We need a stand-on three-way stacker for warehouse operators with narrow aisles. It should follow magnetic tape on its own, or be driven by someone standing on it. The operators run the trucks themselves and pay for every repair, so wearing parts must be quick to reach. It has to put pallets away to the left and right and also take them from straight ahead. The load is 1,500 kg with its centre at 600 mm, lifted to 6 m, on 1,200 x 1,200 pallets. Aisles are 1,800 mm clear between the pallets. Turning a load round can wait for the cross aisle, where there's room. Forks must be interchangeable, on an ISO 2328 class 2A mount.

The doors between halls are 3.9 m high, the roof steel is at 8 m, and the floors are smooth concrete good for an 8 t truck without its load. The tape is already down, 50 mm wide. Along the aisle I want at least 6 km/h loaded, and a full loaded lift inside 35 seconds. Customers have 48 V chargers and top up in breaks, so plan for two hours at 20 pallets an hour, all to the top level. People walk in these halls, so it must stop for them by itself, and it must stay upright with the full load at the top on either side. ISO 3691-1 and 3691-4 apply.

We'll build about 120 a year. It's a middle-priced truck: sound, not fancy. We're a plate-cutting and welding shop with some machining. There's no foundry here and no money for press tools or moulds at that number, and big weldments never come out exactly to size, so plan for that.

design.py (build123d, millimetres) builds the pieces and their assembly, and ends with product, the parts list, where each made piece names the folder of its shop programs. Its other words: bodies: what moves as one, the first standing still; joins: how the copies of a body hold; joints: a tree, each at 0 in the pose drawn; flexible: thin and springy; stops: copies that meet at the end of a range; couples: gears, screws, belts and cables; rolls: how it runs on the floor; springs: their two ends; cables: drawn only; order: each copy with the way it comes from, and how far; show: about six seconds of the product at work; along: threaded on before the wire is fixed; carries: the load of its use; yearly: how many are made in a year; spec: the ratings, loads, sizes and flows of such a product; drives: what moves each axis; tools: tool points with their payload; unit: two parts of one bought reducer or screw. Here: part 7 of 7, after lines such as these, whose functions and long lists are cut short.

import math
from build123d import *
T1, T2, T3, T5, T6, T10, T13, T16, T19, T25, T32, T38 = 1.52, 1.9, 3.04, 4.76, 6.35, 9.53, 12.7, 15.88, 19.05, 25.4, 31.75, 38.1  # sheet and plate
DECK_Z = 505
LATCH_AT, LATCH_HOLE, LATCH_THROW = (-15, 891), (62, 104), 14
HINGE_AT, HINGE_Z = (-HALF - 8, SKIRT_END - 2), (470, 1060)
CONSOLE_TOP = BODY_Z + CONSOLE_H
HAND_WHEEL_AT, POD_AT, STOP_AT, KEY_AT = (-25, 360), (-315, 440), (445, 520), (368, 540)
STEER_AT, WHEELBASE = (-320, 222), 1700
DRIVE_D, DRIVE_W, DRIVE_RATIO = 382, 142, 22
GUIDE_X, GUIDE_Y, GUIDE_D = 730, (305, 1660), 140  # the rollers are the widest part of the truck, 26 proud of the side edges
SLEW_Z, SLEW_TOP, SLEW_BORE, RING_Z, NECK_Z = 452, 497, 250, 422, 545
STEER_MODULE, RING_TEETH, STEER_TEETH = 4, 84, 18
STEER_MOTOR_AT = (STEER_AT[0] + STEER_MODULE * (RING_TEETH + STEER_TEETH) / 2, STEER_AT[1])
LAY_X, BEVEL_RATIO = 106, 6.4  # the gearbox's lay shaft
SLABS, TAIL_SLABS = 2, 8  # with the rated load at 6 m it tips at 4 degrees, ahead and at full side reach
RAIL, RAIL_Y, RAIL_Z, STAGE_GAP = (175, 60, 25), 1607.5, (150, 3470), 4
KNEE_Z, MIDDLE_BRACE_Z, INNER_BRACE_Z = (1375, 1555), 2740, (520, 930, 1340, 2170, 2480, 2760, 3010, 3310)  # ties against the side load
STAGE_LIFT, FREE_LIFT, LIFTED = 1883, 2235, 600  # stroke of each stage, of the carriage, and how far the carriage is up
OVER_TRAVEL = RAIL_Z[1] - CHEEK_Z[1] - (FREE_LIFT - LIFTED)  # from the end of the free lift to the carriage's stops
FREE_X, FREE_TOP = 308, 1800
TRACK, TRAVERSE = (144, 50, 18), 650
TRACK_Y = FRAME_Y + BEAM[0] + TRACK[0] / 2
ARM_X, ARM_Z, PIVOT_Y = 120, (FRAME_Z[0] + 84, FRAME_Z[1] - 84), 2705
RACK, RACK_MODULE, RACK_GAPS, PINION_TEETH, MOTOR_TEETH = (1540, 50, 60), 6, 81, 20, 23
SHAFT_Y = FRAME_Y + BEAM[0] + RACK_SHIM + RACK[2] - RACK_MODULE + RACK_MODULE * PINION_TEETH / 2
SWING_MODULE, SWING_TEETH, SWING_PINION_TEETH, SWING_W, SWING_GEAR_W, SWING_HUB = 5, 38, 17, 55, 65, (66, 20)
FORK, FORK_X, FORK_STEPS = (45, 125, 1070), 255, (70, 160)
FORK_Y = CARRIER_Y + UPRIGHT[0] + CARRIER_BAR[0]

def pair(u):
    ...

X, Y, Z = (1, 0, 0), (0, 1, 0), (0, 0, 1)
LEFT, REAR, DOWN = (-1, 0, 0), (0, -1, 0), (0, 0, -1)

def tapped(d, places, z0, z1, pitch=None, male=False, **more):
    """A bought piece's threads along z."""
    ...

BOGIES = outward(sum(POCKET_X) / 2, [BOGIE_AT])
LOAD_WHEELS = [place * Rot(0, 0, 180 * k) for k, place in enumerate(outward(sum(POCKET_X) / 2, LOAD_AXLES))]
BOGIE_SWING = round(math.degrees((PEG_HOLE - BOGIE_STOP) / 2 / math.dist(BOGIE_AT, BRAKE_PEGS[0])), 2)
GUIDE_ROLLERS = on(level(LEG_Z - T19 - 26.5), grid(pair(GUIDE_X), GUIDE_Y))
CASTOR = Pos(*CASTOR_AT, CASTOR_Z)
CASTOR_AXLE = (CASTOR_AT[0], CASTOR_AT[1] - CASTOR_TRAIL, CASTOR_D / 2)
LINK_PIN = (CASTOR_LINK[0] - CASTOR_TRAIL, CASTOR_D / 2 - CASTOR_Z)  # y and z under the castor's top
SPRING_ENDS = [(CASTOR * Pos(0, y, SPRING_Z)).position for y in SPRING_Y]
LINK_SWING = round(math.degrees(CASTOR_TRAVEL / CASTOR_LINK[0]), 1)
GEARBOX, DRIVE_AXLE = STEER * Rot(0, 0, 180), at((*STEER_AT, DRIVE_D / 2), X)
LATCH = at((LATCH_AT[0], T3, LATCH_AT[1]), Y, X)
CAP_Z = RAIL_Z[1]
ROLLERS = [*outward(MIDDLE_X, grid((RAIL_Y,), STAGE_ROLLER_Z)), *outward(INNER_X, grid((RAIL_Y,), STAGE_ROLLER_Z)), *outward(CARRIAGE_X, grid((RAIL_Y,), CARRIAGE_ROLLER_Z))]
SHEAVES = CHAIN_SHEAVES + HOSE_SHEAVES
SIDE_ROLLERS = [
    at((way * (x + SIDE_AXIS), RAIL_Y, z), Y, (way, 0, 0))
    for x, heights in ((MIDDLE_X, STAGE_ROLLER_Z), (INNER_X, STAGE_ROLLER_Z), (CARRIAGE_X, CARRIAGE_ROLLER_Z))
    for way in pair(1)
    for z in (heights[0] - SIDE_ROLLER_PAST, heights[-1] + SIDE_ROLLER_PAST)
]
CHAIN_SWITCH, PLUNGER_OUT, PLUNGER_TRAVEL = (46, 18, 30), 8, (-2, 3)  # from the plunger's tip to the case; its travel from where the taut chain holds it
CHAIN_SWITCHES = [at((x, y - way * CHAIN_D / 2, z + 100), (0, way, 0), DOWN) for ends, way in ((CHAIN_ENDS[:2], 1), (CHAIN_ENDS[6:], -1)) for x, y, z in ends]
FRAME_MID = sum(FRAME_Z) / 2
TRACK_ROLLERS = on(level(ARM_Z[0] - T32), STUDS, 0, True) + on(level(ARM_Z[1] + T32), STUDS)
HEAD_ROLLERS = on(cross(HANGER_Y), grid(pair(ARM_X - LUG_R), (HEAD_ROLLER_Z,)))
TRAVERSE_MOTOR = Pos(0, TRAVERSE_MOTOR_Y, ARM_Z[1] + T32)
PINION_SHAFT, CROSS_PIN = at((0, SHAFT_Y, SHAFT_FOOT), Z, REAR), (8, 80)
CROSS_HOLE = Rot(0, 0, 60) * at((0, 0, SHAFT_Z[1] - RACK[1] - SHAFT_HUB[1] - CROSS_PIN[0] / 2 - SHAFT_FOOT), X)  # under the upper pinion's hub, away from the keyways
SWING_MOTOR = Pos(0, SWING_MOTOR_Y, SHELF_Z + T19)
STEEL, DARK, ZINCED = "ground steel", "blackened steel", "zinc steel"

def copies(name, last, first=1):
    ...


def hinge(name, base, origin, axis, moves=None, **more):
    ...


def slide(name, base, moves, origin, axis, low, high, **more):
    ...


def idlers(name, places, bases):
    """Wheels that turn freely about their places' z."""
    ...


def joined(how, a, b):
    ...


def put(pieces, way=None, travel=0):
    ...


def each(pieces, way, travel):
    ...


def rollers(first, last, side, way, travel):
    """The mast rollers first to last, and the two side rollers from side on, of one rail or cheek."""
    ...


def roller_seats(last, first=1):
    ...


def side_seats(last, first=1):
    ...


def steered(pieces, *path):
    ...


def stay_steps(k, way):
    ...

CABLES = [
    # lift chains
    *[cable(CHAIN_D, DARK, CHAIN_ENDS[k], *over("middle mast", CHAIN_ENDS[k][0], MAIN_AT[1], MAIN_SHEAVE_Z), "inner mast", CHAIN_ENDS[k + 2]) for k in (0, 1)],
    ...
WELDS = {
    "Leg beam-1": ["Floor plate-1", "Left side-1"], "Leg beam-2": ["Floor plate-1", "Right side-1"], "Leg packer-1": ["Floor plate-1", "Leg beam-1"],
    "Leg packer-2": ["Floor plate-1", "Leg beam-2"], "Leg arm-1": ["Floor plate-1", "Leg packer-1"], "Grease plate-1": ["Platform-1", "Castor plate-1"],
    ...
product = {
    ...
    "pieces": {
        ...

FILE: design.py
        "Fork pin": {"bought": "sprung fork latch pin for 16 mm notches, with knob, M20x1.5 body, for ISO 2328 class 2", "finish": ZINCED, "material": "steel", "grams": 150, "threads": tapped(20, [(0, 0)], 0, -22, 1.5, True)},
        "Fork sensor": {"bought": "optical fork tip sensor 8 mm, 24 V, with a 4 mm flying lead", "material": "stainless steel", "finish": "red plastic", "grams": 15},
    },
    "bodies": {
        "chassis": [],
        "bogie 1": [*copies("Bogie rocker", 2), *copies("Load axle", 2), *copies("Load sleeve", 2), *copies("Axle set screw", 4), *copies("Bogie bush", 2)],
        "bogie 2": [*copies("Bogie rocker", 4, 3), *copies("Load axle", 4, 3), *copies("Load sleeve", 4, 3), *copies("Axle set screw", 8, 5), *copies("Bogie bush", 4, 3)],
        "load wheel 1": ["Load tyre-1", "Load hub-1"],
        "load wheel 2": ["Load tyre-2", "Load hub-2"],
        "load wheel 3": ["Load tyre-3", "Load hub-3"],
        "load wheel 4": ["Load tyre-4", "Load hub-4"],
        "guide roller 1": ["Guide roller-1"],
        "guide roller 2": ["Guide roller-2"],
        "guide roller 3": ["Guide roller-3"],
        "guide roller 4": ["Guide roller-4"],
        "castor": ["Castor fork-1", "Castor spring-1"],
        "castor link": ["Castor link-1"],
        "castor wheel": ["Castor wheel-1"],
        "drive unit": ["Slewing inner ring-1", "Steering ring-1", *copies("Ring bolt", 6), "Gearbox case-1", "Drive stator-1", *copies("Motor bolt", 4), "Brake body-1", *copies("Brake bolt", 3),
            "Drive encoder-1", *copies("Drive encoder screw", 2)],
        "steering pinion": ["Steering pinion-1", "Steering motor shaft-1", "Steering key-1", "Steering set screw-1"],
        "motor rotor": ["Gearbox input-1", "Drive rotor-1", "Brake disc-1"],
        "lay shaft": ["Gearbox lay shaft-1"],
        "drive wheel": ["Gearbox output-1", "Drive tyre-1", "Drive rim-1", *copies("Wheel bolt", 6)],
        "door": ["Door-1", *copies("Hinge socket", 2), "Latch case-1"],
        "latch": ["Latch bolt-1"],
        "hand wheel": ["Sender shaft-1", "Hand wheel-1", "Hand wheel screw-1"],
        "arm": ["Io board-2", *copies("Board spacer", 8, 5), *copies("Board screw", 8, 5), *copies("Shaft plate", 2), "Arm floor-1", "Arm top-1", *copies("Roller lug", 2),
            *copies("Arm side", 2), "Saddle-1", "Stop lug-1", "Valve shelf-1", "Pivot housing-1", "Housing web-1", "Nose cover-1", *copies("Nose screw", 6), "Arm lid-1",
            "Lid grommet-1", *copies("Arm lid screw", 6), *copies("Track stud", 4), *copies("Head stud", 2), *copies("Stud nut", 2), *copies("Shaft outer ring", 2),
            "Traverse motor-1", *copies("Traverse bolt", 2), "Head valve-1", *copies("Head valve bolt", 4), "Module cover-1", *copies("Module screw", 2), "Pivot cup-1", "Upper cup-1",
            "Pivot seal-1", "Motor shelf-1", *copies("Shelf bolt", 4), "Swing motor-1", *copies("Swing bolt", 4), "Encoder plate-1", *copies("Encoder plate screw", 2),
            "Swing encoder-1", *copies("Swing encoder screw", 2), *copies("Housing bolt", 6), "Nose rib-1", *copies("Shelf ledge", 2), *copies("Shelf dowel", 2), "Chain driver-1",
            "Chain end-2", *copies("Chain end screw", 4, 3)],
        "middle mast": [*copies("Middle rail", 2), "Middle foot tie-1", *copies("Middle waist tie", 2), "Middle top tie-1", *copies("Rail stile", 2), *copies("Stile doubler", 2),
            "Mast cap-1", *copies("Sheave hanger", 2),
            *copies("Main ram", 2), *copies("Cap bolt", 2), *roller_seats(4), *side_seats(4), *copies("Chain keeper", 2), "Sheave stub-1", "Sheave stub-2", "Sheave stub-5",
            "Hose keeper-1", "Sheave inner ring-1", "Sheave inner ring-2", "Sheave inner ring-5", "Sheave circlip-1", "Sheave circlip-2",
            "Sheave circlip-5"],
        "inner mast": [*copies("Inner rail", 2), "Inner tie-1", *copies("Inner brace", len(INNER_BRACE_Z)), "Inner base-1", *copies("Anchor arm", 2), *copies("Anchor bolt", 4), *copies("Cylinder fork", 2),
            *copies("Free barrel", 2), *copies("Barrel bolt", 4, 3), *roller_seats(8, 5), *side_seats(8, 5), *copies("Carriage stop", 2), *copies("Carriage stop bolt", 4),
            *copies("Chain anchor", 6, 3), *copies("Anchor nut", 6, 3), *copies("Anchor lock nut", 6, 3), "Hose clamp-2",
            *copies("Clamp screw", 4, 3)],
        "free rams": [*copies("Free ram", 2), *copies("Yoke bolt", 2), *copies("Yoke base", 2), *copies("Yoke cheek", 2), "Sheave stub-3", "Sheave stub-4", "Sheave stub-6",
            "Sheave inner ring-3", "Sheave inner ring-4", "Sheave inner ring-6", "Sheave circlip-3", "Sheave circlip-4", "Sheave circlip-6", *copies("Chain keeper", 4, 3), "Hose keeper-2"],
        "carriage": [*roller_seats(16, 9), "Line grommet-1", "Chain tray-1", "Chain end-1", *copies("Chain end screw", 2), *copies("Chain anchor", 8, 7),
            *copies("Anchor nut", 8, 7), *copies("Anchor lock nut", 8, 7), "Head clamp-1", *copies("Clamp screw", 6, 5), *copies("Carriage cheek", 2), "Carriage plate-1",
            "Wire lug-1", *copies("Chain lug", 2), *copies("Frame beam", 2), *copies("Track", 2), *copies("Frame end", 2), *copies("End bolt", 8), *copies("Buffer", 2),
            *copies("Rack", 2), *copies("Rack screw", 22), *copies("Rack shim", 2), *copies("Rack dowel", 4), *side_seats(12, 9), *copies("Switch lug", 4, 3),
            *copies("Chain switch", 4, 3), *copies("Chain switch screw", 8, 5), "Head splitter-1", *copies("Splitter screw", 2)],
        **{f"roller {k}": [f"Mast roller-{k}"] for k in range(1, len(ROLLERS) + 1)},
        **{f"side roller {k}": [f"Side roller-{k}", *copies("Side bush", 2 * k, 2 * k - 1)] for k in range(1, len(SIDE_ROLLERS) + 1)},
        **{f"plunger {k}": [f"Switch plunger-{k}"] for k in range(1, len(CHAIN_SWITCHES) + 1)},
        "sheave 1": ["Sheave outer ring-1", "Chain sheave-1"],
        "sheave 2": ["Sheave outer ring-2", "Chain sheave-2"],
        "sheave 3": ["Sheave outer ring-3", "Chain sheave-3"],
        "sheave 4": ["Sheave outer ring-4", "Chain sheave-4"],
        "sheave 5": ["Sheave outer ring-5", "Hose sheave-1"],
        "sheave 6": ["Sheave outer ring-6", "Free hose sheave-1"],
        "track roller 1": ["Track roller-1"],
        "track roller 2": ["Track roller-2"],
        "track roller 3": ["Track roller-3"],
        "track roller 4": ["Track roller-4"],
        "head roller 1": ["Head roller-1"],
        "head roller 2": ["Head roller-2"],
        "pinion shaft": ["Pinion shaft-1", *copies("Rack pinion", 2), *copies("Shaft key", 4), *copies("Shaft set screw", 2), *copies("Shaft inner ring", 2), "Shaft washer-1", "Cross pin-1"],
        "traverse motor": ["Traverse pinion-1", "Traverse key-1", "Traverse set screw-1", "Traverse motor shaft-1", "End washer-1", "End screw-1"],
        "forks": ["Pivot shaft-1", "Pivot cone-1", "Upper cone-1", "Swing gear-1", "Hub key-1", "Gear key-1", "Lock nut-1", "Swing magnet-1", "Carrier hub-1", *copies("Carrier lug", 2),
            *copies("Carrier upright", 2), *copies("Carrier bar", 2), "Seal collar-1", *copies("Fork", 2), *copies("Fork pin", 2), *copies("Fork sensor", 2), *copies("Fork stop", 4)],
        "swing motor": ["Swing pinion-1", "Swing key-1", "Swing set screw-1", "Swing motor shaft-1"],
    },
    "joins": [
        *[[a, b, "weld"] for a, others in WELDS.items() for b in others],
        *joined("weld", copies("Hinge pin", 2) + copies("Hinge socket", 2), ["Left side-1"] * 2 + ["Door-1"] * 2),
        *joined("press", copies("Sheave inner ring", 6), copies("Sheave stub", 6)),
        *joined("press", copies("Roller inner ring", len(ROLLERS)), copies("Roller stub", len(ROLLERS))),
        *joined("press", copies("Track stud", 4), ["Shaft plate-1"] * 2 + ["Shaft plate-2"] * 2),
        *joined("press", copies("Bogie bush", 4), copies("Bogie rocker", 4)),
        *[[f"{one}-{k}", f"{two}-{2 * k - end}", "press"] for one, two in (("Side pin", "Side lug"), ("Side roller", "Side bush")) for k in range(1, len(SIDE_ROLLERS) + 1) for end in (1, 0)],
        ["Cross pin-1", "Pinion shaft-1", "press"],
        *joined("press", copies("Deck dowel", 2) + copies("Diamond pin", 2) + copies("Rack dowel", 4) + copies("Shelf dowel", 2), ["Drive deck-1"] * 4 + copies("Frame beam", 2) * 2 + copies("Shelf ledge", 2)),
        *joined("press", copies("Sheave outer ring", 6), [*copies("Chain sheave", 4), "Hose sheave-1", "Free hose sheave-1"]),
        *joined("press", ["Pivot cup-1", "Upper cup-1", "Pivot seal-1"], ["Pivot housing-1"] * 3),
        *joined("press", copies("Shaft outer ring", 2) + copies("Shaft inner ring", 2), [*copies("Shaft plate", 2), "Pinion shaft-1", "Pinion shaft-1"]),
        *joined("press", ["Gearbox input-1", "Brake disc-1"], ["Drive rotor-1", "Drive rotor-1"]),  # these two sit on their makers' splines
        ["Carrier hub-1", "Pivot shaft-1", "press"],
        *joined("glue", ["Floor mat-1", "Presence pedal-1", "Side pad-1", "Bumper edge-1", "Swing magnet-1"], ["Platform-1", "Floor mat-1", "Corner post-1", "Bumper carrier-1", "Pivot shaft-1"]),
        *joined("glue", [*copies("Fork sensor", 2), "Pod-1"], [*copies("Fork", 2), "Console-1"]),
        *joined("snap", ["Latch case-1", "Grommet-1", "Cover grommet-1", "Lid grommet-1", "Base grommet-1"], ["Door-1", "Cabinet-1", "Top cover-1", "Arm lid-1", "Mast base-1"]),
        *joined("snap", ["Lead grommet-1", "Hose grommet-1", *copies("Deck grommet", 2)], ["Bulkhead-1"] * 2 + ["Drive deck-1"] * 2),
        *joined("snap", ["Converter-1", "Vehicle controller-1", "Safety relay-1", "Wireless client-1", "Terminal block-1"], ["Din rail-1"] * 5),
        ["Battery-1", f"Ballast slab-{SLABS}", "rests"],  # its stops hold all four corners, and the hold-downs its rim
    ],
    "joints": [
        hinge("steer", "chassis", (*STEER_AT, SLEW_Z), Z, "drive unit", range=[-90, 90]),
        hinge("drive", "drive unit", DRIVE_AXLE.position, LEFT, "drive wheel"),
        slide("main lift", "chassis", "middle mast", (0, RAIL_Y, RAIL_Z[0]), Z, 0, STAGE_LIFT),
        slide("inner stage", "middle mast", "inner mast", (0, RAIL_Y, RAIL_Z[0]), Z, 0, STAGE_LIFT),
        slide("free lift", "inner mast", "free rams", (0, RAIL_Y, FREE_TOP), Z, -LIFTED / 2, (FREE_LIFT - LIFTED) / 2),
        slide("carriage", "inner mast", "carriage", (0, RAIL_Y, FRAME_MID), Z, -LIFTED, FREE_LIFT - LIFTED + OVER_TRAVEL),
        slide("traverse", "carriage", "arm", (0, TRACK_Y, FRAME_MID), X, -TRAVERSE, TRAVERSE),
        hinge("swing", "arm", (0, PIVOT_Y, ARM_Z[0]), Z, "forks", range=[-90, 90]),
        hinge("motor rotor", "drive unit", (*STEER_AT, NECK_Z), Z),
        hinge("lay shaft", "drive unit", (STEER_AT[0] - LAY_X, STEER_AT[1], RING_Z), Z),
        hinge("steering pinion", "chassis", (*STEER_MOTOR_AT, DECK_Z), Z),
        hinge("pinion shaft", "arm", (0, SHAFT_Y, FRAME_MID), Z),
        hinge("traverse motor", "arm", TRAVERSE_MOTOR.position, Z),
        hinge("swing motor", "arm", SWING_MOTOR.position, Z),
        hinge("castor", "chassis", CASTOR.position, Z),
        hinge("castor link", "castor", (CASTOR * Pos(0, *LINK_PIN)).position, LEFT, range=list(pair(LINK_SWING))),  # castor and bogies follow the dips and steps of the floor
        hinge("castor wheel", "castor link", CASTOR_AXLE, X),
        *[hinge(f"bogie {k}", "chassis", place.position, X, range=list(pair(BOGIE_SWING)), holds_by="load") for k, place in enumerate(BOGIES, 1)],
        *idlers("load wheel", LOAD_WHEELS, ["bogie 1"] * 2 + ["bogie 2"] * 2),
        *idlers("guide roller", GUIDE_ROLLERS, ["chassis"] * 4),
        *idlers("roller", ROLLERS, ["middle mast"] * 4 + ["inner mast"] * 4 + ["carriage"] * 8),
        *idlers("side roller", SIDE_ROLLERS, ["middle mast"] * 4 + ["inner mast"] * 4 + ["carriage"] * 4),
        *idlers("sheave", SHEAVES, ["middle mast"] * 2 + ["free rams"] * 2 + ["middle mast", "free rams"]),
        *idlers("track roller", TRACK_ROLLERS, ["arm"] * 4),
        *idlers("head roller", HEAD_ROLLERS, ["arm"] * 2),
        hinge("hand wheel", "chassis", (*HAND_WHEEL_AT, CONSOLE_TOP), Z, holds_by=["Steering sender-1", "Sender shaft-1"]),
        hinge("door", "chassis", (*HINGE_AT, HINGE_Z[0]), DOWN, range=[0, 180], after={"latch": LATCH_THROW}, holds_by="hand", lifts_off=True),
        slide("latch", "door", "latch", LATCH.position, LEFT, 0, LATCH_THROW, holds_by=["Latch case-1", "Latch bolt-1"]),  # by the latch's own spring
        *[slide(f"plunger {k}", base, f"plunger {k}", place.position, place.z_axis.direction, *PLUNGER_TRAVEL, holds_by=[f"Chain switch-{k}", f"Switch plunger-{k}"])  # by the switch's own spring
            for k, (place, base) in enumerate(zip(CHAIN_SWITCHES, ["chassis"] * 2 + ["carriage"] * 2), 1)],
    ],
    "stops": [
        *[{"joint": "main lift", "at": end, "between": ["Main ram-1", "Main barrel-1"]} for end in (0, STAGE_LIFT)],
        *[{"joint": "free lift", "at": end / 2, "between": ["Free ram-1", "Free barrel-1"]} for end in (-LIFTED, FREE_LIFT - LIFTED)],
        {"joint": "carriage", "at": FREE_LIFT - LIFTED + OVER_TRAVEL, "between": ["Carriage cheek-1", "Carriage stop-1"]},
        *[{"joint": f"plunger {k}", "at": end, "between": [f"Switch plunger-{k}", f"Chain switch-{k}"]} for k in range(1, len(CHAIN_SWITCHES) + 1) for end in PLUNGER_TRAVEL],
        *[{"joint": "traverse", "at": end, "between": ["Stop lug-1", buffer]} for end, buffer in zip(pair(TRAVERSE), copies("Buffer", 2))],
        *[{"joint": "latch", "at": end, "between": ["Latch bolt-1", "Latch case-1"]} for end in (0, LATCH_THROW)],
        *[{"joint": "castor link", "at": end, "between": ["Castor link-1", "Castor fork-1"]} for end in pair(LINK_SWING)],
        *[{"joint": f"bogie {k}", "at": end, "between": [f"Bogie rocker-{outer}", f"Bogie stop-{k}"]} for k, outer in ((1, 1), (2, 4)) for end in pair(BOGIE_SWING)],
    ],
    "springs": [{"copy": "Castor spring-1", "from": ["castor link", list(SPRING_ENDS[0])], "to": ["castor", list(SPRING_ENDS[1])]}],
    "couples": [
        {"follows": "lay shaft", "drive": "drive", "ratio": BEVEL_RATIO, "between": ["Gearbox lay shaft-1", "Gearbox output-1"], "unit": True},
        {"follows": "motor rotor", "drive": "lay shaft", "ratio": -DRIVE_RATIO / BEVEL_RATIO, "between": ["Gearbox input-1", "Gearbox lay shaft-1"], "unit": True},
        {"follows": "steering pinion", "drive": "steer", "ratio": -RING_TEETH / STEER_TEETH, "between": ["Steering pinion-1", "Steering ring-1"]},
        {"follows": "inner stage", "drive": "main lift", "ratio": 1, "cable": True},
        {"follows": "carriage", "drive": "free lift", "ratio": 2, "cable": True},
        {"follows": "pinion shaft", "drive": "traverse", "ratio": -360 / (math.pi * RACK_MODULE * PINION_TEETH), "between": ["Rack pinion-1", "Rack-1"]},
        {"follows": "traverse motor", "drive": "pinion shaft", "ratio": -PINION_TEETH / MOTOR_TEETH, "between": ["Traverse pinion-1", "Rack pinion-2"]},
        {"follows": "swing motor", "drive": "swing", "ratio": -SWING_TEETH / SWING_PINION_TEETH, "between": ["Swing pinion-1", "Swing gear-1"]},
    ],
    "drives": [
        {"joint": "steer", "by": ["Steering motor-1", "Steering motor shaft-1"], "rated": 500, "peak": 800, "speed": 60},
        {"joint": "drive", "by": ["Drive stator-1", "Drive rotor-1"], "rated": 560, "peak": 1700, "speed": 667, "brake": True},
        {"joint": "main lift", "by": ["Main barrel-1", "Main ram-1"], "rated": 76000, "peak": 81000, "speed": 108, "brake": True},  # two 63 bores at the cut-out and at the relief, less friction and flow
        {"joint": "free lift", "by": ["Free barrel-1", "Free ram-1"], "rated": 54800, "peak": 81000, "speed": 138, "brake": True},  # the chains double both lifts' speed and stroke
        {"joint": "traverse", "by": ["Traverse motor-1", "Traverse motor shaft-1"], "rated": 5000, "peak": 5500, "speed": 200, "brake": True},
        {"joint": "swing", "by": ["Swing motor-1", "Swing motor shaft-1"], "rated": 1700, "peak": 1800, "speed": 15, "brake": True},
    ],
    "tools": [{"on": "Fork-1", "at": [0, PIVOT_Y + FORK_Y + FORK[0] + 600, LIFTED + FORK[0]], "payload_kg": 1500}],  # midway between both forks
    "carries": [{"on": copies("Fork", 2), "newtons": 14715}, {"on": ["Platform-1"], "newtons": 1000}],
    "rolls": {"along": list(Y), "wheels": [["drive", "Drive tyre-1"], ["castor wheel", "Castor wheel-1"], *[[f"load wheel {k}", f"Load tyre-{k}"] for k in range(1, 5)]], "driven_by": "drive"},
    "cables": CABLES,
    "order": [
        put(["Floor plate-1"]),
        put(copies("Leg beam", 2), Z, 10),
        put(copies("Leg packer", 2), Z, 120),
        put(copies("Leg arm", 2), Z, 120),
        put(["Well wall-1"], Z, 10),
        put(["Bulkhead-1"], Z, 450),
        put(["Left side-1"], LEFT, 10),
        put(["Right side-1"], X, 10),
        put(["Drive deck-1"], Z, 790),
        put(["Skirt-1"], Z, 1230),
        put(["Castor plate-1"], Z, 1040),
        put(["Platform-1"], Z, 960),
        put(["Grease plate-1"], DOWN, 330),
        put(copies("Grease nipple", 2), REAR, 80),
        put(["Bay wall-1"], Z, 950),
        put(["Corner post-1"], Z, 950),
        put(copies("Heel block", 2), Z, 10),
        put(copies("Toe block", 2), Z, 1260),
        put(copies("Wheel cheek", 2), Z, 10),
        put(copies("Leg top", 2), Z, 1160),
        put(["Leg skin-1"], LEFT, 50), put(["Leg skin-2"], X, 50),
        put(["Fan plate-1"], Z, 760),
        put(copies("Cover lug", 10), Z, 20),
        put(["Sender arm-1"], Z, 20),
        put(["Stay foot boss-1"], LEFT, 140), put(["Stay foot boss-2"], X, 140),
        steered(["Lead grommet-1"], (0, -30, 0), (0, 0, 190)), put(["Hose grommet-1"], REAR, 840),
        put(copies("Deck grommet", 2), Z, 790),
        *each(copies("Ballast slab", 2), Z, 1230),
        put(copies("Battery stop", 2), Z, 1160),
        *each(copies("Tail slab", 8), Z, 1230),
        {"group": "tank", "steps": [
            put(["Tank base-1"]),
            *each(copies("Tank wall", 2), Z, 460),
            put(["Tank lid-1"], Z, 10),
        ]},
        put(["@tank"], Z, 930),
        put(copies("Tie rod", 4), Z, 1260),
        put(copies("Tail rod", 2), Z, 1260),
        put(copies("Ballast nut", 6), Z, 1140),
        put(["Return filter-1"], Z, 650),
        put(["Suction strainer-1"], Z, 890),
        put(copies("Filter screw", 4), Z, 470),
        *[{"group": f"rocker {k}", "steps": [put([f"Bogie rocker-{k}"]), put([f"Bogie bush-{k}"], X, 30)]} for k in range(1, 5)],
        {"group": "bogie set 1", "steps": [
            put(["@rocker 1"]),
            put(["Load axle-1", "Load axle-2"], X, 30),
            put(["Load tyre-1", "Load hub-1", "Load sleeve-1"], X, 200),
            put(["Load tyre-2", "Load hub-2", "Load sleeve-2"], X, 200),
            put(["@rocker 2"], X, 30),
            put(["Axle set screw-1", "Axle set screw-3"], REAR, 80),
            put(["Axle set screw-2", "Axle set screw-4"], Y, 80),
        ]},
        put(["@bogie set 1"], DOWN, 160),
        {"group": "bogie set 2", "steps": [
            put(["@rocker 3"]),
            put(["Load axle-3", "Load axle-4"], X, 30),
            put(["Load tyre-3", "Load hub-3", "Load sleeve-3"], X, 200),
            put(["Load tyre-4", "Load hub-4", "Load sleeve-4"], X, 200),
            put(["@rocker 4"], X, 30),
            put(["Axle set screw-5", "Axle set screw-7"], REAR, 80),
            put(["Axle set screw-6", "Axle set screw-8"], Y, 80),
        ]},
        put(["@bogie set 2"], DOWN, 160),
        put(["Bogie pin-1"], LEFT, 270),
        put(["Bogie pin-2"], X, 270),
        put(["Keeper screw-1"], LEFT, 50), put(["Keeper screw-2"], X, 50),
        put(["Pin nipple-1"], LEFT, 50), steered(["Pin nipple-2"], (30, 0, 0), (0, 250, 0)),
        put(["Pin nipple-3"], X, 50), steered(["Pin nipple-4"], (-30, 0, 0), (0, 250, 0)),
        put(["Bogie stop-1"], LEFT, 70), put(["Bogie stop-2"], X, 70),

        put(["Guide roller-1", "Guide sleeve-1"], DOWN, 140), put(["Guide roller-2", "Guide sleeve-2"], DOWN, 140), put(["Guide roller-3", "Guide sleeve-3"], DOWN, 140),
        put(["Guide roller-4", "Guide sleeve-4"], DOWN, 140),
        put(copies("Guide bolt", 4), DOWN, 160),
        put(["Castor shim-1"], DOWN, 260),
        put(["Castor top-1", "Castor fork-1", "Castor link-1", "Castor spring-1", "Castor wheel-1"], DOWN, 260),
        put(copies("Castor bolt", 4), DOWN, 280),
        put(["Deck dowel-1", "Diamond pin-1"], DOWN, 550),
        put(["Deck dowel-2", "Diamond pin-2"], Z, 800),
        {"group": "drive set", "steps": [
            put(["Gearbox case-1", "Gearbox input-1", "Gearbox lay shaft-1", "Gearbox output-1"]),
            put(["Steering ring-1"], Z, 130),
            put(["Slewing outer ring-1", "Slewing inner ring-1"], Z, 100),
            put(["Ring bolt-1", "Ring bolt-2", "Ring bolt-5", "Ring bolt-6"], DOWN, 390), steered(copies("Ring bolt", 4, 3), (0, 0, -90), (300, 0, 0)),
            put(["Drive tyre-1", "Drive rim-1"], X, 270),
            put(copies("Wheel bolt", 6), X, 250),
            put(["Drive stator-1", "Drive rotor-1"], Z, 80),
            put(copies("Motor bolt", 4), Z, 450),
            put(["Brake body-1", "Brake disc-1"], Z, 100),
            put(copies("Brake bolt", 3), Z, 110),
            put(["Drive encoder-1"], Z, 20),
            put(copies("Drive encoder screw", 2), Z, 70),
        ]},
        put(["@drive set"], DOWN, 1020),
        put(copies("Slewing bolt", 8), Z, 810),
        {"group": "steering set", "steps": [
            put(["Steering motor-1", "Steering motor shaft-1"]),
            put(["Steering key-1"], (0.9848, 0.1736, 0), 70),
        ]},
        put(["@steering set"], Z, 890),
        put(copies("Steering bolt", 4), Z, 770),
        put(["Steering pinion-1"], DOWN, 460),
        steered(["Steering set screw-1"], (19.7, 3.47, 0), (0, -240, 0)),
        {"group": "pinion guard set", "steps": [
            put(["Pinion guard-1"]),
            put(copies("Guard spacer", 2), Z, 120),
        ]},
        steered(["@pinion guard set"], (110, 0, 0), (0, 0, -510)),
        put(copies("Guard washer", 2), DOWN, 400),
        put(copies("Pinion guard screw", 2), DOWN, 530),
        {"group": "pump set", "steps": [
            put(["Pump motor-1"]),
            put(["Gear pump-1"], DOWN, 40),
            put(copies("Flange bolt", 2), DOWN, 190),
        ]},
        put(["@pump set"], Z, 920),
        put(copies("Pump bolt", 4), Z, 780),
        put(["Pump hatch-1"], LEFT, 180),
        put(copies("Hatch screw", 4), LEFT, 200),
        {"group": "valve set", "steps": [
            put(["Lift valve-1"]),
            put(["Pressure sensor-1"], REAR, 40),
        ]},
        put(["@valve set"], Z, 760),
        put(copies("Valve bolt", 4), Z, 780),
        put(["Fan-1"], Z, 590),
        steered(["Fan guard-1"], (0, 10, 0), (0, 0, 590)),
        steered(["Fan screw-1", "Fan screw-3"], (0, 60, 0), (0, 0, 590)), steered(["Fan screw-2", "Fan screw-4"], (0, 60, 0), (0, 0, 480)),
        put(["Height sensor-1"], Z, 1230),
        put(copies("Height sensor screw", 4), Z, 1240),
        {"group": "front scanner", "steps": [
            put(["Front bracket-1"]),
            put(["Scanner-2", "Scanner cap-2"], Z, 50),
            put(["Scanner screw-3", "Scanner screw-4"], DOWN, 80),
        ]},
        put(["@front scanner"], Z, 1240),
        put(copies("Bracket screw", 6, 5), Z, 1250),
        {"group": "power set", "steps": [
            put(["Power panel-1"]),
            put([*copies("Inverter", 2), "Steering controller-1", *copies("Contactor", 2), "Steering contactor-1", "Fuse block-1", "Junction box-1"], REAR, 110),
            put(copies("Unit screw", 32), REAR, 120),
        ]},
        put(["@power set"], Z, 690),
        put(copies("Panel bolt", 6), Y, 1300),
        {"group": "middle stage", "steps": [
            put(["Middle rail-1"]),
            put(["Rail stile-1"], REAR, 10),
            put(["Middle foot tie-1", *copies("Middle waist tie", 2), "Middle top tie-1"], REAR, 30),
            put(["Rail stile-2"], Y, 220),
            put(["Middle rail-2"], Y, 180),
            put(copies("Stile doubler", 2), REAR, 50),
            put(["Mast cap-1"], Z, 10),
            put(copies("Sheave hanger", 2), REAR, 170),
            put(["Sheave stub-1"], LEFT, 250), put(["Sheave stub-2"], X, 250), steered(["Sheave stub-5"], (50, 0, 0), (0, 360, 0)),
            put(["Chain keeper-1"], LEFT, 250),
            put(["Chain keeper-2"], X, 250),
            put(["Hose keeper-1"], Y, 360),
            *rollers(1, 2, 1, LEFT, 120),
            *rollers(3, 4, 3, X, 120),
            {"group": "sheave set 1", "steps": [
                put(["Chain sheave-1"]),
                put(["Sheave inner ring-1", "Sheave outer ring-1"], LEFT, 40),
            ]},
            put(["@sheave set 1"], LEFT, 230),
            put(["Sheave circlip-1"], LEFT, 210),
            {"group": "sheave set 2", "steps": [
                put(["Chain sheave-2"]),
                put(["Sheave inner ring-2", "Sheave outer ring-2"], X, 40),
            ]},
            put(["@sheave set 2"], X, 230),
            put(["Sheave circlip-2"], X, 210),
            {"group": "sheave set 5", "steps": [
                put(["Hose sheave-1"]),
                put(["Sheave inner ring-5", "Sheave outer ring-5"], X, 110),
            ]},
            steered(["@sheave set 5"], (90, 0, 0), (0, 400, 0)),
            steered(["Sheave circlip-5"], (50, 0, 0), (0, 360, 0)),
        ]},
        {"group": "inner stage", "steps": [
            put(["Inner rail-1"]),
            put(["Inner tie-1", *copies("Inner brace", len(INNER_BRACE_Z))], REAR, 30),
            put(["Inner rail-2"], Y, 180),
            put(["Inner base-1"], DOWN, 100),
            put(["Hose clamp-2"], Y, 220),
            steered(["Clamp screw-3"], (0, 0, 50), (730, 0, 0)), steered(["Clamp screw-4"], (0, 0, 50), (660, 0, 0)),
            put(copies("Cylinder fork", 2), Y, 180),
            *rollers(5, 6, 5, LEFT, 50),
            *rollers(7, 8, 7, X, 50),
        ]},
        {"group": "shaft set", "steps": [
            put(["Pinion shaft-1"]),
            put(copies("Shaft key", 2), REAR, 20),
            put(copies("Shaft key", 4, 3), Y, 20),
        ]},
        {"group": "pivot set", "steps": [
            put(["Pivot shaft-1"]),
            put(["Hub key-1"], X, 40),
        ]},
        {"group": "traverse set", "steps": [
            put(["Traverse motor-1", "Traverse motor shaft-1"]),
            put(["Traverse key-1"], Y, 60),
        ]},
        {"group": "swing set", "steps": [
            put(["Swing motor-1", "Swing motor shaft-1"]),
            put(["Swing key-1"], Y, 60),
            put(["Swing pinion-1"], DOWN, 70),
            put(["Swing set screw-1"], Y, 50),
        ]},
        {"group": "carrier", "steps": [
            put(["Carrier hub-1"]),
            put(["Carrier lug-1"], DOWN, 40), put(["Carrier lug-2"], Z, 40),
            put(copies("Carrier upright", 2), Y, 60),
            put(copies("Carrier bar", 2), Y, 50),
            put(["@pivot set"], DOWN, 500),
            put(["Seal collar-1"], Z, 360),
        ]},
        {"group": "housing set", "steps": [
            put(["Pivot housing-1"]),
            put(["Upper cup-1"], Z, 40),
            *each(["Pivot cup-1", "Pivot cone-1", "Pivot seal-1"], DOWN, 70),
        ]},
        {"group": "arm set", "steps": [
            put(["Arm floor-1"]),
            put(["Shaft plate-1"], REAR, 10),
            put(["Nose rib-1"], Z, 10),
            put(["Housing web-1"], Z, 110),
            put(copies("Arm side", 2), Z, 570),
            put(["Saddle-1"], Z, 520),
            put(["Stop lug-1"], REAR, 160),
            put(["Chain driver-1"], REAR, 170),
            put(copies("Shelf ledge", 2), Z, 380),
            put(["Valve shelf-1"], Z, 270),
            put(["Arm top-1"], Z, 10),
            put(["Shaft plate-2"], Z, 40),
            put(copies("Roller lug", 2), Z, 130),
            put(["@housing set"], DOWN, 200),
            put(copies("Housing bolt", 6), DOWN, 120),
            put(["@carrier"], DOWN, 360),
            put(["Upper cone-1"], Z, 600),
            steered(["Gear key-1"], (20, 0, 0), (0, 0, 20), (0, 250, 0)),
            steered(["Swing gear-1"], (0, 0, 110), (0, 340, 0)),
            *each(["Lock nut-1", "Swing magnet-1"], Z, 500),
            steered(["Motor shelf-1"], (0, 0, 70), (0, 460, 0)),
            put(copies("Shelf bolt", 4) + copies("Shelf dowel", 2), Z, 520),
            put(["@swing set"], Z, 580),
            put(copies("Swing bolt", 4), Z, 500),
            put(["Encoder plate-1"], Z, 490),
            put(copies("Encoder plate screw", 2), Z, 490),
            put(["Swing encoder-1"], Z, 490),
            put(copies("Swing encoder screw", 2), Z, 490),
            steered(["Shaft outer ring-1", "Shaft inner ring-1"], (0, 0, 40), (0, -180, 0)),
            put(["Shaft washer-1"], REAR, 160),
            put(copies("Rack pinion", 2), REAR, 190),
            put(["@shaft set"], Z, 760),
            put(["Shaft outer ring-2", "Shaft inner ring-2"], Z, 160),
            put(copies("Shaft set screw", 2), REAR, 100),
            put(["Cross pin-1"], (PINION_SHAFT * CROSS_HOLE).z_axis.direction, 460),
            put(["Track stud-1", "Track roller-1"], DOWN, 250), put(["Track stud-2", "Track roller-2"], DOWN, 250), put(["Track stud-3", "Track roller-3"], Z, 180),
            put(["Track stud-4", "Track roller-4"], Z, 180),
            put(["Head stud-1", "Head roller-1"], REAR, 200), put(["Head stud-2", "Head roller-2"], REAR, 200),
            put(copies("Stud nut", 2), Y, 1030),
            put(["Chain end-2"], REAR, 80),
            steered(copies("Chain end screw", 4, 3), (0, 0, 40), (0, -80, 0)),
            steered(["Traverse pinion-1"], (0, 0, -8), (0, 240, 0), (0, 0, 240)),
            put(["@traverse set"], Z, 220),
            put(copies("Traverse bolt", 2), Z, 170),
            steered(["Traverse set screw-1"], (0, 200, 0), (0, 0, 230)),
            *each(["End washer-1", "End screw-1"], DOWN, 800),
            put(["Head valve-1"], Z, 420),
            put(copies("Head valve bolt", 4), Z, 430),
            put(copies("Board spacer", 8, 5), Z, 420),
            put(["Io board-2"], Z, 410),
            put(copies("Board screw", 8, 5), Z, 430),
            put(["Module cover-1"], Z, 420),
            put(copies("Module screw", 2), Z, 430),
            steered(["Arm lid-1"], (0, 0, 20), (0, 40, 0), (0, 0, 200)),
            put(["Lid grommet-1"], Z, 220),
            put(copies("Arm lid screw", 6), Z, 230),
            steered(["Nose cover-1"], (0, 5, 0), (0, 0, 820)),
            put(copies("Nose screw", 3), LEFT, 30), put(copies("Nose screw", 6, 4), X, 30),
        ]},
        {"group": "carriage frame", "steps": [
            put(["Carriage plate-1"]),
            put(["Frame beam-1"], DOWN, 10), put(["Frame beam-2"], Z, 10),
            put(copies("Track", 2), Y, 130),
            put(copies("Carriage cheek", 2), REAR, 190),
            put([*copies("Chain lug", 2), "Wire lug-1", *copies("Switch lug", 4, 3)], REAR, 190),
            put(["Chain tray-1"], Y, 160),
            *rollers(9, 12, 9, LEFT, 400),
            *rollers(13, 16, 11, X, 400),
            put(["Chain end-1"], LEFT, 810),
            steered(copies("Chain end screw", 2), (0, 0, 50), (0, 150, 0)),
            steered(["Head splitter-1"], (0, 0, 50), (0, 150, 0)),
            steered(copies("Splitter screw", 2), (0, 0, 50), (0, 150, 0)),
            {"group": "anchor 7", "steps": [
                put(["Chain anchor-7"]),
                put(["Anchor lock nut-7"], DOWN, 80),
            ]},
            {"group": "anchor 8", "steps": [
                put(["Chain anchor-8"]),
                put(["Anchor lock nut-8"], DOWN, 80),
            ]},
            put(["@anchor 7"], Z, 710),
            put(["@anchor 8"], Z, 710),
            put(copies("Anchor nut", 8, 7), DOWN, 200),
            put(["Chain switch-3", "Switch plunger-3"], REAR, 200), put(["Chain switch-4", "Switch plunger-4"], REAR, 200),
            steered(copies("Chain switch screw", 6, 5), (40, 0, 0), (0, -200, 0)), steered(copies("Chain switch screw", 8, 7), (-40, 0, 0), (0, -200, 0)),
            put(["Head clamp-1", "Line grommet-1"], REAR, 210),
            put(copies("Clamp screw", 6, 5), REAR, 200),
            put(["@arm set"], X, 1110),
            steered(["Rack shim-1"], (0, 1, 0), (1600, 0, 0)),
            steered(["Rack shim-2"], (0, 1, 0), (1600, 0, 0)),
            steered(["Rack-1"], (0, 0, 52), (1600, 0, 0)),
            steered(["Rack-2"], (0, 0, -52), (1600, 0, 0)),
            put(copies("Rack dowel", 4), REAR, 230),
            put(copies("Rack screw", 22), REAR, 230),
            put(["Frame end-1"], LEFT, 10), put(["Frame end-2"], X, 10),
            put(copies("End bolt", 4), LEFT, 50), put(copies("End bolt", 8, 5), X, 50),
            steered(["Buffer-1"], (70, 0, 0), (0, 1180, 0)), steered(["Buffer-2"], (-70, 0, 0), (0, 1180, 0)),
        ]},
        {"group": "mast", "steps": [
            put(["Mast base-1"]),
            put(["Mast foot-1"], LEFT, 10), put(["Mast foot-2"], X, 10),
            put(copies("Outer rail", 2), Z, 3330),
            put(copies("Rail stile", 4, 3), Z, 3330),
            put(["Low tie-1"], REAR, 30),
            put(["Centre post-1"], Z, 3300),
            put(copies("Foot column", 2), Z, 2580),
            put(["Knee beam-1"], REAR, 30),
            put(copies("Lower column", 2), Z, 1920),
            put(["Waist beam-1"], REAR, 40),
            put(copies("Upper column", 2), REAR, 60),
            put(["Top beam-1"], REAR, 40),
            put(["Mast brace-1"], REAR, 40),
            put(copies("Beam strut", 3), LEFT, 120), put(copies("Beam strut", 6, 4), X, 120),
            put(copies("Cheek block", 3), LEFT, 60), put(copies("Cheek block", 6, 4), X, 60),
            put(["Waist cheek-1", "Top cheek-1"], LEFT, 30), put(["Waist cheek-2", "Top cheek-2"], X, 30),
            put(copies("Cylinder guide", 2), Z, 1010),
            put(copies("Barrel lug", 2), REAR, 120),
            put(copies("Switch lug", 2), REAR, 60),
            put(["Stay head boss-1"], LEFT, 10), put(["Stay head boss-2"], X, 10),
            {"group": "anchor 1", "steps": [
                put(["Chain anchor-1"]),
                put(["Anchor lock nut-1"], DOWN, 80),
            ]},
            {"group": "anchor 2", "steps": [
                put(["Chain anchor-2"]),
                put(["Anchor lock nut-2"], DOWN, 80),
            ]},
            put(["@anchor 1"], Z, 1040),
            put(["@anchor 2"], Z, 1040),
            steered(copies("Anchor nut", 2), (0, 0, -60), (0, 410, 0)),
            put(["Hose clamp-1"], Y, 420),
            put(copies("Clamp screw", 2), Y, 420),
            put(["Chain switch-1", "Switch plunger-1"], REAR, 70), put(["Chain switch-2", "Switch plunger-2"], REAR, 70),
            steered(copies("Chain switch screw", 2), (40, 0, 0), (0, -70, 0)), steered(copies("Chain switch screw", 4, 3), (-40, 0, 0), (0, -70, 0)),
            put(["Base grommet-1", "Mast switch-1"], Z, 3400),
            put(copies("Mast switch screw", 2), Z, 3400),
            put(["Main barrel-1", "Main ram-1"], Z, 3300), put(["Main barrel-2", "Main ram-2"], Z, 3300),
            put(copies("Barrel bolt", 2), DOWN, 70),
            put(["@middle stage"], Z, 3400),
            put(copies("Cap bolt", 2), Z, 80),
            put(["@inner stage"], Z, 3370),
            put(copies("Anchor arm", 2), REAR, 300),
            put(copies("Anchor bolt", 4), DOWN, 200),
            {"group": "anchor 3", "steps": [
                put(["Chain anchor-3"]),
                put(["Anchor lock nut-3"], DOWN, 80),
            ]},
            {"group": "anchor 4", "steps": [
                put(["Chain anchor-4"]),
                put(["Anchor lock nut-4"], DOWN, 80),
            ]},
            steered(["@anchor 3"], (0, 0, 120), (0, -190, 0)),
            steered(["@anchor 4"], (0, 0, 120), (0, -190, 0)),
            steered(copies("Anchor nut", 4, 3), (0, 0, -28), (0, -190, 0)),
            {"group": "anchor 5", "steps": [
                put(["Chain anchor-5"]),
                put(["Anchor lock nut-5"], DOWN, 80),
            ]},
            {"group": "anchor 6", "steps": [
                put(["Chain anchor-6"]),
                put(["Anchor lock nut-6"], DOWN, 80),
            ]},
            put(["@anchor 5"], Z, 1860),
            put(["@anchor 6"], Z, 1860),
            steered(copies("Anchor nut", 6, 5), (0, 0, -35), (0, 170, 0)),
            put(["@carriage frame"], Z, 2800),
            put(copies("Carriage stop", 2), Z, 60),
            put(copies("Carriage stop bolt", 4), Z, 90),
            put(["Free barrel-1", "Free ram-1"], Z, 3280), put(["Free barrel-2", "Free ram-2"], Z, 3280),
            put(copies("Barrel bolt", 4, 3), DOWN, 190),
            {"group": "left yoke", "steps": [
                put(["Yoke base-1"]),
                put(["Yoke cheek-1"], Z, 10),
                put(["Sheave stub-3", "Chain keeper-3"], LEFT, 70), put(["Sheave stub-6", "Hose keeper-2"], X, 20),
            ]},
            {"group": "right yoke", "steps": [
                put(["Yoke base-2"]),
                put(["Yoke cheek-2"], Z, 10),
                put(["Sheave stub-4", "Chain keeper-4"], X, 70),
            ]},
            put(["@left yoke"], Z, 1390),
            put(["@right yoke"], Z, 1390),
            put(copies("Yoke bolt", 2), Y, 1340),
            {"group": "sheave set 3", "steps": [
                put(["Chain sheave-3"]),
                put(["Sheave inner ring-3", "Sheave outer ring-3"], LEFT, 40),
            ]},
            steered(["@sheave set 3"], (-50, 0, 0), (0, 1400, 0)),
            steered(["Sheave circlip-3"], (-10, 0, 0), (0, 1360, 0)),
            {"group": "sheave set 4", "steps": [
                put(["Chain sheave-4"]),
                put(["Sheave inner ring-4", "Sheave outer ring-4"], X, 40),
            ]},
            steered(["@sheave set 4"], (50, 0, 0), (0, 1400, 0)),
            steered(["Sheave circlip-4"], (10, 0, 0), (0, 1360, 0)),
            {"group": "sheave set 6", "steps": [
                put(["Free hose sheave-1"]),
                put(["Sheave inner ring-6", "Sheave outer ring-6"], X, 80),
            ]},
            steered(["@sheave set 6"], (90, 0, 0), (0, 1400, 0)),
            steered(["Sheave circlip-6"], (50, 0, 0), (0, 1360, 0)),
        ]},
        put(["@mast"], Z, 1210),
        put(copies("Mast shim", 2), REAR, 240),
        put(copies("Mast bolt", 6), LEFT, 210), put(copies("Mast bolt", 12, 7), X, 210),
        put(["Fork-1"], LEFT, 620), put(["Fork-2"], X, 620),
        put(copies("Fork pin", 2), Z, 2420),
        put(copies("Fork stop", 4), Y, 1200),
        put(copies("Fork sensor", 2), Y, 50),
        put(["Guide sensor-2"], Y, 2350),
        put(copies("Guide sensor screw", 2), Y, 2360),
        {"group": "tail sensor", "steps": [
            put(["Guide bracket-1"]),
            put(["Guide sensor-1"], DOWN, 10),
            put(copies("Guide bracket screw", 2), Z, 50),
        ]},
        put(["@tail sensor"], REAR, 10),
        put(copies("Bracket screw", 8, 7), REAR, 70),
        put(["Battery-1"], Z, 3390),
        put(copies("Hold-down", 2), Z, 2650),
        steered(copies("Hold-down bolt", 4), (0, 70, 0), (0, 0, 2650)),
        steered(["Battery hood-1"], (0, 0, 1000), (0, -50, 0), (0, 0, 2200)),
        put(copies("Hood screw", 3), LEFT, 190), put(copies("Hood screw", 6, 4), X, 190),
        put(["Stay bolt-1", "Stay bolt-3"], LEFT, 200), put(["Stay bolt-2", "Stay bolt-4"], X, 200),
        *stay_steps(1, LEFT),
        *stay_steps(2, X),
        put(["Stay nut-1", "Stay nut-3"], LEFT, 180), put(["Stay nut-2", "Stay nut-4"], X, 180),
        put(["Floor mat-1"], Z, 3180),
        put(["Presence pedal-1"], Z, 3180),
        steered(["Side pad-1"], (-50, 0, 0), (0, 0, 2720)),
        {"group": "pod set", "steps": [
            put(["Pod-1"]),
            put(["Gauge-1"], (0.6128, -0.5142, 0.6), 150),
            put(["Panel nut-7"], (-0.6128, 0.5142, -0.6), 120),
        ]},
        {"group": "console set", "steps": [
            put(["Console-1"]),
            put(["Steering sender-1", "Sender shaft-1"], DOWN, 110),
            put(copies("Sender screw", 2), Z, 60),
            put(copies("Lever", 3), Z, 240),
            put(copies("Panel nut", 6, 4), DOWN, 80),
            put(["@pod set"], Z, 200),
        ]},
        {"group": "dash set", "steps": [
            put(["Dash-1"]),
            put(["Antenna-1", "Key switch-1", "Stop button-1", "Travel lever-1", "Horn button-1", "Brake button-1"], Z, 200),
            put(copies("Panel nut", 3) + copies("Panel nut", 12, 10), DOWN, 110),
        ]},
        put(copies("Console spacer", 6), Z, 2240),
        put(["@console set"], Z, 2250),
        put(["@dash set"], Z, 2240),
        put(copies("Console washer", 6), Z, 2180),
        put(copies("Console screw", 6), Z, 2250),
        put(["Hand wheel-1"], Z, 2170),
        put(["Hand wheel screw-1"], Z, 50),
        put(["Top cover-1"], Z, 2240),
        put(["Cover grommet-1"], Z, 2240),
        put(copies("Top screw", 4), Z, 2250),
        {"group": "door set", "steps": [
            put(["Door-1"]),
            put(["Hinge pin-1", "Hinge socket-1"], LEFT, 10), put(["Hinge pin-2", "Hinge socket-2"], LEFT, 30),
            put(["Latch case-1", "Latch bolt-1"], Y, 260),
        ]},
        put(["@door set"], LEFT, 960),
        {"group": "panel set", "steps": [
            put(["Mounting plate-1"]),
            put(["Din rail-1"], REAR, 10),
            put(copies("Rail screw", 2), REAR, 20),
            put(["Converter-1", "Vehicle controller-1", "Safety relay-1", "Wireless client-1", "Terminal block-1"], REAR, 130),
            put(copies("Board spacer", 4), REAR, 130),
            put(["Io board-1"], REAR, 130),
            put(copies("Board screw", 4), REAR, 140),
        ]},
        {"group": "cabinet set", "steps": [
            put(["Cabinet-1"]),
            put(["Cabinet end-1"], LEFT, 10), put(["Cabinet end-2"], X, 10),
            put(["Grommet-1"], DOWN, 20),
        ]},
        {"group": "guard", "steps": [
            put(["Guard post-1"]),
            put(["Guard bar-1"], X, 10),
            put(["Guard post-2"], X, 10),
            put(["Guard rim-1"], Z, 70),
            put(copies("Slat", 9), Z, 50),
            put(copies("Cabinet bearer", 2), Z, 50),
            put(["Dome plate-1"], DOWN, 1290),
            put(["Lamp plate-1"], Z, 100),
            put(["Warning lamp-1"], DOWN, 1300),
            put(["Panel nut-8"], Z, 100),
            put(["Display pole-1"], DOWN, 1290),
            put(["Display arm-1"], X, 1060),
            put(["Display plate-1"], (0.9877, 0, -0.1564), 1020),
            steered(["Display-1"], (177.78, 0, -28.16), (0, 300, 0)),
            put(copies("Display screw", 4), (-0.9877, 0, 0.1564), 290),
            put(["Dome base-1", "Dome-1"], DOWN, 1290),
            put(copies("Dome screw", 2), Z, 100),
            put(copies("Isolator", 4), Z, 100),
            put(["@cabinet set"], Z, 40),
            steered(["Isolator nut-1", "Isolator nut-3"], (0, 0, 60), (0, -200, 0)), steered(["Isolator nut-2", "Isolator nut-4"], (0, 0, 60), (0, -300, 0)),
            put(copies("Plate spacer", 4), REAR, 340),
            put(["@panel set"], REAR, 330),
            put(copies("Plate screw", 4), Y, 350),
            put(["Roof aerial-1"], Z, 30),
            steered(["Panel nut-9"], (0, 0, -30), (0, -300, 0)),
            put(["Cabinet lid-1"], REAR, 170),
            put(copies("Lid screw", 2), LEFT, 220), put(copies("Lid screw", 4, 3), X, 220),
        ]},
        put(["@guard"], Z, 2550),
        put(copies("Post shim", 2), Z, 400),
        put(copies("Post bolt", 3), LEFT, 220), put(copies("Post bolt", 6, 4), X, 220),
        {"group": "bumper", "steps": [
            put(["Bumper carrier-1"]),
            put(["Bumper edge-1"], REAR, 370),
        ]},
        put(["@bumper"], DOWN, 80),
        put(copies("Bumper bolt", 5), DOWN, 80),
        put(["Side edge-1"], X, 70), put(["Side edge-2"], LEFT, 70),
        put(copies("Edge screw", 3), LEFT, 80), put(copies("Edge screw", 6, 4), X, 80),
        {"group": "reader set", "steps": [
            put(["Reader bracket-1"]),
            put(["Tag reader-1"], DOWN, 30),
            put(copies("Reader screw", 2), Z, 80),
        ]},
        put(["@reader set"], DOWN, 170),
        steered(copies("Bracket screw", 2), (0, -100, 0), (0, 0, -150)),
        {"group": "tail scanner", "steps": [
            put(["Tail bracket-1"]),
            put(["Scanner-1", "Scanner cap-1"], DOWN, 50),
            put(["Scanner screw-1", "Scanner screw-2"], Z, 80),
        ]},
        steered(["@tail scanner"], (0, -20, 0), (0, 0, 3460)),
        put(copies("Bracket screw", 4, 3), REAR, 170),
        put(["Lead clip-1"], REAR, 160),
        put(copies("Skirt screw", 2), REAR, 170),
    ],
    "show": [
        {"move": {"steer": 45, "hand wheel": 270}, "seconds": 0.4},
        {"move": {"steer": 0, "hand wheel": 0}, "seconds": 0.4},
        {"move": {"drive": 270, "traverse": -TRAVERSE, "swing": -90}, "seconds": 1.2},
        {"move": {"free lift": (FREE_LIFT - LIFTED) / 2}, "seconds": 0.8},
        {"move": {"main lift": 1000}, "seconds": 0.7},
        {"move": {"traverse": TRAVERSE}, "seconds": 0.8},
        {"move": {"main lift": 1060}, "seconds": 0.3},
        {"move": {"traverse": -TRAVERSE}, "seconds": 0.7},
        {"move": {"main lift": 0, "free lift": 0}, "seconds": 1},
    ],
    "spec": {"grams": 6300000, "size": [2 * GUIDE_X + GUIDE_D, None, CAP_Z + T32], "volts": 48},
}
